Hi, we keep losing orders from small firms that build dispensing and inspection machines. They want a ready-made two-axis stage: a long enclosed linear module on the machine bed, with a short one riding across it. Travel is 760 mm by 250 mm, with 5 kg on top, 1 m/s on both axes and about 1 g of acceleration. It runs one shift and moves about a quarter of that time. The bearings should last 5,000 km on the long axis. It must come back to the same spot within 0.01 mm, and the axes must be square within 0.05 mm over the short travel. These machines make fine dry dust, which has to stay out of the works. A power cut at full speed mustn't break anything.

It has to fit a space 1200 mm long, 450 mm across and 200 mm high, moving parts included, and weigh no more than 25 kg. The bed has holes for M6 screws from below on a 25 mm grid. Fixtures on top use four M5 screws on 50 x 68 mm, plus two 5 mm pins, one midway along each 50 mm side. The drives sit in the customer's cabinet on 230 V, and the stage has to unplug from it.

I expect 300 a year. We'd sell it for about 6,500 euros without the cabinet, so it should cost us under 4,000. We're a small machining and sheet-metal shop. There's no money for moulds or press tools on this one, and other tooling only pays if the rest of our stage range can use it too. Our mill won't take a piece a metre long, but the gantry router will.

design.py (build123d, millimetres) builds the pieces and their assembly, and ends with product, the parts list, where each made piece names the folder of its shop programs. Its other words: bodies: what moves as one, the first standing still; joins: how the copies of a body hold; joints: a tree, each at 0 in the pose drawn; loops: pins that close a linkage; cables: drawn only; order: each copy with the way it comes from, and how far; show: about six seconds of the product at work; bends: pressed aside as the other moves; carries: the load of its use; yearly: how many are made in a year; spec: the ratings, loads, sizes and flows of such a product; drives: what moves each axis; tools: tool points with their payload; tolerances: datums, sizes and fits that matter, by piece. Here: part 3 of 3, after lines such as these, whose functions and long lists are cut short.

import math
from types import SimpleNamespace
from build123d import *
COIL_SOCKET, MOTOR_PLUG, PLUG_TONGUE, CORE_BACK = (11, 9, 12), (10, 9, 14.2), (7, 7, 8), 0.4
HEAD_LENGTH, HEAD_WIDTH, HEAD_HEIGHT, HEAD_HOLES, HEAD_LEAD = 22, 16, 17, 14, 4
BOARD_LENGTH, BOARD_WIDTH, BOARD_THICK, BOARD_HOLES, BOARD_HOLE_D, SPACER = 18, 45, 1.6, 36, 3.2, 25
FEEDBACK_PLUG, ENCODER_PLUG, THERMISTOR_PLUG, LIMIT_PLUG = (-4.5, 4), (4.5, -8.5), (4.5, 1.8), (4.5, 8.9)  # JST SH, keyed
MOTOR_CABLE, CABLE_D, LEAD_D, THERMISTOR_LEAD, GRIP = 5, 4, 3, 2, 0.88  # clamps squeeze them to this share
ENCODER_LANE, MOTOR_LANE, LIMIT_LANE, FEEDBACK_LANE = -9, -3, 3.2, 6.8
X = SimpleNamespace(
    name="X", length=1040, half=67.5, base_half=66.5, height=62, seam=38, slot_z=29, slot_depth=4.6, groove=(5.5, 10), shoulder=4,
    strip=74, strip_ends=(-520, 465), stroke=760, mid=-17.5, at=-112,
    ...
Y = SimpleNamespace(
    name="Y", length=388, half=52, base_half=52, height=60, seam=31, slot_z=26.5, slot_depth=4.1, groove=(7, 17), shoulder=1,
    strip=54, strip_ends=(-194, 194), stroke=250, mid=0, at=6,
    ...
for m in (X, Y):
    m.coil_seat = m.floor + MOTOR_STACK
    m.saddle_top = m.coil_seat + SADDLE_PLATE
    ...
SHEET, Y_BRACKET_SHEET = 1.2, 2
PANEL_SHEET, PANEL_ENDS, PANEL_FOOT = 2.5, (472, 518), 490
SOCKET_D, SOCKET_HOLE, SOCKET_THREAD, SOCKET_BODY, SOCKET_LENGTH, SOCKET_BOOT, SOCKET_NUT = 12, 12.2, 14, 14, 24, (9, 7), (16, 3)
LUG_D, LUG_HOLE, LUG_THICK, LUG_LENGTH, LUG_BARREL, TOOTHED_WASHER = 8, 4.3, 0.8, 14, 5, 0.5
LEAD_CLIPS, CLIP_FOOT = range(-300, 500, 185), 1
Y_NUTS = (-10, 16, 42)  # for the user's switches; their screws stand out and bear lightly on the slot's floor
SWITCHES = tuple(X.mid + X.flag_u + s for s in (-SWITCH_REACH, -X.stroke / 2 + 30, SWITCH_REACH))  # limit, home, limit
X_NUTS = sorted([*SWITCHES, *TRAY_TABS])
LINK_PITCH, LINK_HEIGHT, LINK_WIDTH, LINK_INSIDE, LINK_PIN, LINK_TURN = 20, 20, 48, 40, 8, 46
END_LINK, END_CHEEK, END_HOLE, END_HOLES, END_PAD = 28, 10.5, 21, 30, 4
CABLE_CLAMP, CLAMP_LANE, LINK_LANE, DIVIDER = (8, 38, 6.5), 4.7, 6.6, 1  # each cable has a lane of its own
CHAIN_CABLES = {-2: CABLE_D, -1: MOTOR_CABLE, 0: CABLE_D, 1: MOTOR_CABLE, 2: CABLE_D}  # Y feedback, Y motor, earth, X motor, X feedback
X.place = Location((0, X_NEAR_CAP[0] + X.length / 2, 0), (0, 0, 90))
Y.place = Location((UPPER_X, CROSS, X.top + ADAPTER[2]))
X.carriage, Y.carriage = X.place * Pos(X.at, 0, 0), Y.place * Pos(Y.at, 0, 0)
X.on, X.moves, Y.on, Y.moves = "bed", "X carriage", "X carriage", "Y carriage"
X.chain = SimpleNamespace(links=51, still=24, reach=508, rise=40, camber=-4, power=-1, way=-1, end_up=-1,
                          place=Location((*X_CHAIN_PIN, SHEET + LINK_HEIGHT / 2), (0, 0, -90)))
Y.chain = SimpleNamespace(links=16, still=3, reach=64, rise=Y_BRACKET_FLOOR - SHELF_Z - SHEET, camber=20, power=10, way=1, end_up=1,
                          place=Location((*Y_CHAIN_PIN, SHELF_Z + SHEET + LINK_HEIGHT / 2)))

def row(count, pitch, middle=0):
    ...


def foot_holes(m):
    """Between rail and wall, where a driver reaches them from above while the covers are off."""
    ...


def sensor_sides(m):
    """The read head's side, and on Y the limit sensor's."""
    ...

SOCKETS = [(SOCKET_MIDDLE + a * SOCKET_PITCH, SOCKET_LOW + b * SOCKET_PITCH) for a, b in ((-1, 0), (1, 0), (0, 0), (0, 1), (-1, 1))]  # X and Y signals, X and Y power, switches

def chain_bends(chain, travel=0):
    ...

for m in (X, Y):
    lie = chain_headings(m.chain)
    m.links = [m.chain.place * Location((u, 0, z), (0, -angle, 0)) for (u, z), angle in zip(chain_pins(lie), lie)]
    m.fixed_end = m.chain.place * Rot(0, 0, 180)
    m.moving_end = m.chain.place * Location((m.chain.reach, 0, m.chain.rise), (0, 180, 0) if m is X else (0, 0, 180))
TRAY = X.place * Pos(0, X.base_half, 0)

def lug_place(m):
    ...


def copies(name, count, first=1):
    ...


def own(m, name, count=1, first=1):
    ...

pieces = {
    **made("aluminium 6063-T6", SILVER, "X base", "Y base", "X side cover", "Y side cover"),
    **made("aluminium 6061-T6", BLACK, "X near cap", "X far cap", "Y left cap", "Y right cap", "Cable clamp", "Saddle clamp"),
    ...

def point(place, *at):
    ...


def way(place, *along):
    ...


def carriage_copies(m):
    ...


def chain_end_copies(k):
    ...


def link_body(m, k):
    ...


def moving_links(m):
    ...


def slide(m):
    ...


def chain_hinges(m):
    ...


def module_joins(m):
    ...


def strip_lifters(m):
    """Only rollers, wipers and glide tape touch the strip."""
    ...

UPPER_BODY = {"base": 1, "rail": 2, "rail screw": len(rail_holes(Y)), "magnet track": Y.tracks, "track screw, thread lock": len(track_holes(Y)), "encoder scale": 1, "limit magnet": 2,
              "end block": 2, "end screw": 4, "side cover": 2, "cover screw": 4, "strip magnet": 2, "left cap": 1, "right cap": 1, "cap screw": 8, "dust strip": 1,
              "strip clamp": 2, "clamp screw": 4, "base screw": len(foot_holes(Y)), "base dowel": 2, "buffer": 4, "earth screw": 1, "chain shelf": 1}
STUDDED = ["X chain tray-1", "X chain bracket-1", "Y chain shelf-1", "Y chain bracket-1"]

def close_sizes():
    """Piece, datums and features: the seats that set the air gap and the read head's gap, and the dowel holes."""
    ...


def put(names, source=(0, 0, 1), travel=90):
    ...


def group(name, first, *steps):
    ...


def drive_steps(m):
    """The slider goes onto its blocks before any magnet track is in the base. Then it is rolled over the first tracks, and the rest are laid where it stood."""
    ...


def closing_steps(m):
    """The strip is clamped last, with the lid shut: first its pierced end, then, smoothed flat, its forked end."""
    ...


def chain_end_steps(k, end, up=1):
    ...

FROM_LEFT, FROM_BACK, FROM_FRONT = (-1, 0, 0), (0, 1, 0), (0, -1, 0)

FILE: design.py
order = [
    {"put": ["X base-1"]}, *drive_steps(X), *closing_steps(X),
    put(copies("Photo switch", 3), FROM_LEFT), put(copies("Switch screw", 6), FROM_LEFT), put("Flag-1", FROM_LEFT), put(copies("Flag screw", 2), FROM_LEFT),
    put(copies("Adapter dowel", 2)), put("Adapter plate-1"), put(copies("Adapter screw, thread lock", 4)),
    group("upper module", "Y base-1", *drive_steps(Y), *[put(name, FROM_BACK, 20) for name in ("Toothed washer-5", "Earth lug-2", "Y earth screw-1")]),
    put("Y base dowel-1"), put("@upper module"), put(own(Y, "base screw", len(foot_holes(Y)))), put("Y base dowel-2"),
    *closing_steps(Y), put(copies("Slot screw", 6), FROM_FRONT), put("Flag-2", FROM_FRONT), put(copies("Flag screw", 2, 3), FROM_FRONT),
    group("tray", STUDDED[0], *chain_end_steps(1, "Chain fixed end-1"), put(copies("Lead clip", len(LEAD_CLIPS)))),
    put("@tray", FROM_LEFT), put(copies("Tray screw", 6), FROM_LEFT),
    put("Socket bracket-1", FROM_LEFT), put(copies("Toothed washer", 4), FROM_LEFT, 15), put("Earth lug-1", FROM_LEFT, 15),
    put(own(X, "earth screw", 2) + copies("Panel screw", 2), FROM_LEFT, 20),
    {"put": [*copies("Signal socket", 2), "Power socket-1"], "path": [[0, -16, 0], [0, 0, 90]]}, {"put": ["Power socket-2", "Limit socket-1"], "path": [[0, -16, 0], [0, 0, 90]]},
    put(copies("Socket nut", len(SOCKETS)), FROM_BACK),
    group("lower follower", STUDDED[1], *chain_end_steps(2, "Chain moving end-1", -1)), put("@lower follower", FROM_BACK, 650),
    group("shelf", STUDDED[2], put(copies("Stud", 2, 5), (0, 0, -1))), put("@shelf", FROM_BACK), {"put": copies("Bracket screw", 4), "path": [[0, 8, 0], [0, 0, 90]]},
    *chain_end_steps(3, "Chain fixed end-2")[1:],
    group("upper follower", STUDDED[3], put(copies("Stud", 2, 7), (0, 0, -1))), put("@upper follower", FROM_BACK),
    {"put": copies("Bracket screw", 2, 5), "path": [[0, 8, 0], [0, 0, 40]]}, *chain_end_steps(4, "Chain moving end-2")[1:],
    *[{"put": [name], "in_place": "opened"} for m in (X, Y) for name in own(m, "chain link", m.chain.links)],  # the cheeks are spread over the last link's pins
]


# ---------------------------------------------------------------- cables, from the carriages to the sockets

def bend_radius(d):
    return 3 * d + 0.2


def lay(body, place, d, *corners):
    """A cable's way along straight runs and the bends between them."""
    spots, radius = [Vector(corner) for corner in corners], bend_radius(d)
    runs = [(b - a).normalized() for a, b in zip(spots, spots[1:])]
    stations = [(spots[0], runs[0])]
    for corner, a, b in zip(spots[1:], runs, runs[1:]):
        half = math.radians(a.get_angle(b)) / 2
        back, crest = radius * math.tan(half), corner + (b - a).normalized() * radius * (1 / math.cos(half) - 1)
        for station in ((corner - a * back, a), (crest, (a + b).normalized()), (corner + b * back, b)):
            if min((station[0] - other).length for other in (stations[-1][0], spots[-1])) > 0.5:
                stations.append(station)
    return [[body, point(place, *at), way(place, *along)] for at, along in [*stations, (spots[-1], runs[-1])]]


def joined(*stretches):
    """Each stretch begins where the last one ends."""
    return stretches[0] + [station for stretch in stretches[1:] for station in stretch[1:]]


def sidestep(d, start, end):
    """The corners of an S along u, as near its end as the bends allow."""
    aside, r = math.dist(start[1:], end[1:]), bend_radius(d)
    angle, ahead = math.acos(max(1 - aside / (2 * r), 0)), math.copysign(r, end[0] - start[0])
    back = ahead * math.tan(angle / 2)
    return [start, (end[0] - 2 * ahead * math.sin(angle) + back, *start[1:]), (end[0] - back, *end[1:]), end]


def in_carriage(m, power):
    """From its plug on the coil or the board, under the saddle clamp, up into the table's duct and out of its side bar."""
    d, v = (MOTOR_CABLE, MOTOR_LANE) if power else (CABLE_D, FEEDBACK_LANE)
    run, hole, u = m.saddle_top + GRIP * d / 2, m.cable_holes[not power], m.board_u + FEEDBACK_PLUG[0]
    start = [(m.coil_end - COIL_SOCKET[0] + MOTOR_PLUG[0], v, run)] if power else [(u, FEEDBACK_PLUG[1], m.board_z + BOARD_THICK), (u, v, run)]
    rise = m.cable_z - run
    climb = math.sqrt((bend_radius(d) + rise / 2) ** 2 - rise ** 2)
    return lay(m.moves, m.carriage, d, *start, (hole, v, run), (hole, v + climb, m.cable_z), (hole, m.lid[1], m.cable_z))


def in_chain(m, lane):
    """From the moving end's clamp to the fixed end's."""
    d, v = CHAIN_CABLES[lane], lane * CLAMP_LANE
    z, (near, far) = END_PAD + (GRIP * d - LINK_HEIGHT) / 2, row(2, CABLE_CLAMP[0], END_HOLE)
    links = [k for k in reversed(range(m.chain.links)) if k >= m.chain.still - 1 or k == 0]
    return [*lay(m.moves, m.chain.place, d, *[(m.chain.reach - u, v, m.chain.rise + m.chain.end_up * z) for u in (far, near)]),
            *[[link_body(m, k), point(m.links[k], LINK_PITCH / 2, lane * LINK_LANE, 0), way(m.links[k], -1, 0, 0)] for k in links],
            *lay(m.on, m.chain.place, d, (-near, v, z), (-far, v, z))]


def seen_from(place, station):
    return tuple(point(place.inverse(), *station[1]))


def socket_boot(k, v=0, z=0):
    return PANEL_ENDS[1] - PANEL_SHEET - SOCKET_LENGTH, SOCKETS[k][0] + v, SOCKETS[k][1] + z


def to_socket(lane, k):
    """Through the X chain into the moulded back of a socket."""
    d, chain = CHAIN_CABLES[lane], in_chain(X, lane)
    return joined(chain, lay("bed", TRAY, d, *sidestep(d, seen_from(TRAY, chain[-1]), socket_boot(k))))


def lower_cable(power):
    lane = 1 if power else 2
    d, hole, onward = CHAIN_CABLES[lane], X.cable_holes[not power], to_socket(lane, 2 * power)
    u, v, z = seen_from(X.carriage, onward[0])
    side, turn = X.half + CLAMP_LANE * lane, u + bend_radius(d) + 6 - 2 * lane
    return joined(in_carriage(X, power), lay(X.moves, X.carriage, d, (hole, X.lid[1], X.cable_z), (hole, side, X.cable_z), (turn, side, X.cable_z), (turn, v, z), (u, v, z)), onward)


def upper_cable(power):
    lane = 1 if power else 2
    d, hole, chain, onward = CHAIN_CABLES[lane], Y.cable_holes[not power], in_chain(Y, lane), to_socket(-lane, 2 * power + 1)
    u, v, z = seen_from(Y.carriage, chain[0])
    side, turn = Y.lid[1] + (17.2 if power else 12.5), hole - 2 * bend_radius(d) - 1
    rise = [(hole, Y.lid[1] + 1, Y.cable_z), (hole, side, Y.cable_z + 2), (turn, side, z)] if power else [(hole, side, Y.cable_z), (turn, side, z + 2)]
    loop = lay(Y.moves, Y.carriage, d, (hole, Y.lid[1], Y.cable_z), *rise, (turn, v, z), (u, v, z))
    top, low = chain[-1][1], onward[0][1]
    down = lay(X.moves, Location(), d, top, (low[0], *top[1:]), (low[0], top[1], low[2]), low)
    return joined(in_carriage(Y, power), loop, chain, down, onward)


def earth_lead():
    """From the upper base's earth screw to the lower base's."""
    chain, r = in_chain(X, 0), bend_radius(CABLE_D)
    upper, lower = (point(lug_place(m), LUG_LENGTH, 0, LUG_BARREL / 2) for m in (Y, X))
    (x, y, low), (u, v, z) = chain[0][1], seen_from(TRAY, chain[-1])
    down = lay(X.moves, Location(), CABLE_D, upper, (upper[0] - r, *upper[1:]), (x, y + r + 3, upper[2] - r), (x, y + r + 3, low), (x, y, low))
    back = sidestep(CABLE_D, (u + r, v - 10, z + 2 * r), point(TRAY.inverse(), *lower))
    return joined(down, chain, lay("bed", TRAY, CABLE_D, (u, v, z), (u + r, v, z), *back))


def sensor_lead(m, side):
    """From the read head or the limit sensor, over the saddle to the board."""
    plug, lane = (ENCODER_PLUG, ENCODER_LANE) if side < 0 else (LIMIT_PLUG, LIMIT_LANE)
    u, v, z = m.board_u + plug[0], -side * (m.head_v + HEAD_LEAD), m.saddle_top + GRIP * LEAD_D / 2
    return lay(m.moves, m.carriage, LEAD_D, (0, v, m.coil_seat), (0, v, z), (0, lane, z), (u, lane, z), (u, plug[1], m.board_z + BOARD_THICK))


def thermistor_lead(m):
    u = m.board_u + THERMISTOR_PLUG[0]
    return lay(m.moves, m.carriage, THERMISTOR_LEAD, (u, 0, m.coil_seat - CORE_BACK - COIL_SOCKET[2]), (u, THERMISTOR_PLUG[1], m.board_z + BOARD_THICK))


def switch_lead(k):
    u, v, z = SWITCHES[k], 11 - 3.2 * k, SHEET + CLIP_FOOT + LEAD_D / 2
    return lay("bed", TRAY, LEAD_D, (u, v, X.slot_z - 3.5), *sidestep(LEAD_D, (u, v, z), socket_boot(4, 2.8 * (1 - k), k - 1)))


# ---------------------------------------------------------------- show

def trace(corners, step=6.5, seconds=6):
    stops = []
    for a, b in zip(corners, corners[1:]):
        count = math.ceil(max(abs(q - p) for p, q in zip(a, b)) / step)
        stops += [[p + (q - p) * (k + 1) / count for p, q in zip(a, b)] for k in range(count)]
    drawn, moves = {m.name: chain_bends(m.chain) for m in (X, Y)}, []
    for stop in stops:
        move = {}
        for m, travel in zip((X, Y), stop):
            bends = chain_bends(m.chain, travel)
            move |= {m.name: travel, **{link_body(m, k): bends[k] - drawn[m.name][k] for k in moving_links(m)}}
        moves.append({"move": move, "seconds": seconds / len(stops), "steady": True})
    return moves


PAYLOAD_KG = 5

product = {
    "name": "Two-axis linear module stage",
    "yearly": 300,
    "pieces": pieces,
    "bodies": {
        "bed": ["X base-1"],
        X.moves: [*carriage_copies(X), "Adapter plate-1", *copies("Adapter dowel", 2), *copies("Adapter screw, thread lock", 4), *copies("Bracket screw", 4),
                  *[c for name, count in UPPER_BODY.items() for c in own(Y, name, count)], *copies("Slot nut", len(Y_NUTS), len(X_NUTS) + 1), *copies("Slot screw", 6),
                  *chain_end_copies(2), *chain_end_copies(3), "Chain fixed end-2", "Toothed washer-5", "Earth lug-2",
                  *own(Y, "chain link", Y.chain.still)],
        Y.moves: [*carriage_copies(Y), "Y limit sensor-1", *own(Y, "sensor screw", 2), *copies("Bracket screw", 2, 5), *chain_end_copies(4)],
        **{link_body(m, k): own(m, "chain link", 1, k + 1) for m in (X, Y) for k in moving_links(m)},
    },

    "joins": [*module_joins(X), *module_joins(Y),
              *[[magnet, "Y base-1", "glue"] for magnet in own(Y, "limit magnet", 2)],
              *[[dowel, "Adapter plate-1", "press"] for dowel in own(Y, "base dowel", 2)],
              *[[clip, "X chain tray-1", "glue"] for clip in copies("Lead clip", len(LEAD_CLIPS))],
              *[[dowel, "X table-1", "press"] for dowel in copies("Adapter dowel", 2)],  # m6 in H7: tapped in, and shut in by the upper base
              *[[stud, STUDDED[k // 2], "press"] for k, stud in enumerate(copies("Stud", 8))]],  # clinched
    "joints": [slide(X), slide(Y), *chain_hinges(X), *chain_hinges(Y)],
    "loops": [{"between": [link_body(m, m.chain.links - 1), m.moves], "at": point(m.moving_end, 0, 0, 0), "axis": way(m.chain.place, 0, 1, 0)} for m in (X, Y)],
    "bends": strip_lifters(X) + strip_lifters(Y),
    "drives": [{"joint": "X", "by": ["X magnet track-3", "X motor coil-1"], "rated": 165, "peak": 594, "speed": 1000, "brake": False},
               {"joint": "Y", "by": ["Y magnet track-2", "Y motor coil-1"], "rated": 54.5, "peak": 181.5, "speed": 1000, "brake": False}],
    "tools": [{"on": "Y table-1", "at": point(Y.carriage, 0, 0, Y.top), "payload_kg": PAYLOAD_KG}],
    "carries": [{"on": ["Y table-1"], "newtons": 9.8 * PAYLOAD_KG}],
    # Mains switch, fuses, two servo drives and a 24 V supply stand in the user's cabinet, and the user's machine guards the stage.
    # Its stop button brakes both axes and then cuts both drives (two-channel safe torque off).
    # X drive, three phases 230 V, 2.5 A, 9 A for a second: Power socket-1 (630 V 12 A), X motor cable, X chain, Motor plug-1 (12 A), X motor coil.
    # Y drive, three phases 230 V, 2.1 A, 7 A for a second: Power socket-2, Y motor cable, X chain, Y chain, Motor plug-2, Y motor coil.
    # Motor cables: U, V, W and earth, 4 x 0.5 mm2 in ETFE (1.35 across each), screen and PUR jacket, 300/500 V. Feedback cables: 7 pairs of 0.05 mm2, screened.
    # Both are chain cables for tight radii (4 diameters; the chains give 5.1 and 6.4). They come with both plugs on and are laid in sideways, so no live joint lies open.
    # Earth: each motor cable's core joins its socket's shell and its coil's iron, which is screwed bare to the saddle. The cabinet's earth wire goes to X earth screw-1.
    # Toothed washers and masked threads bond tray and socket bracket to the X base; a 1.5 mm2 lead bonds the Y base, and its bare seat the adapter, with shelf and bracket.
    # 5 V, 0.3 A from each drive's encoder input: Signal socket-1 (X) or -2 (Y), feedback cable, Sensor board (three Hall latches),
    # and from there a lead each to the Encoder read head, the coil's thermistor and the Y limit sensor. Y homes on its scale's reference mark.
    # There are no brakes or fans: each coil's heat leaves through its saddle and table.
    "cables": [*[{"d": d, "finish": "black rubber", "through": route(d == MOTOR_CABLE)} for route in (lower_cable, upper_cable) for d in (MOTOR_CABLE, CABLE_D)],
               {"d": CABLE_D, "finish": "#6f9a2a rubber", "through": earth_lead()},
               *[{"d": LEAD_D, "finish": "grey rubber", "through": sensor_lead(m, side)} for m in (X, Y) for side in sensor_sides(m)],
               *[{"d": THERMISTOR_LEAD, "finish": "grey rubber", "through": thermistor_lead(m)} for m in (X, Y)],
               *[{"d": LEAD_D, "finish": "black rubber", "through": switch_lead(k)} for k in range(len(SWITCHES))]],
    "order": order,
    "show": trace([(0, 0), (150, 110), (320, 0), (100, -120), (-120, 0), (0, 0)]),
    "tolerances": {**{name: {"general": "ISO 2768-mK", "datums": datums, "features": features} for name, datums, features in close_sizes()},
                   "together": [["X saddle", "X table"], ["Y saddle", "Y table"], ["Y base", "Adapter plate"]]},
    "spec": {"grams": 22500,
             "size": [401, 1055, None], "volts": 230, "mates": [["X base-1", "M6"], ["Y table-1", "M5"]]},
}
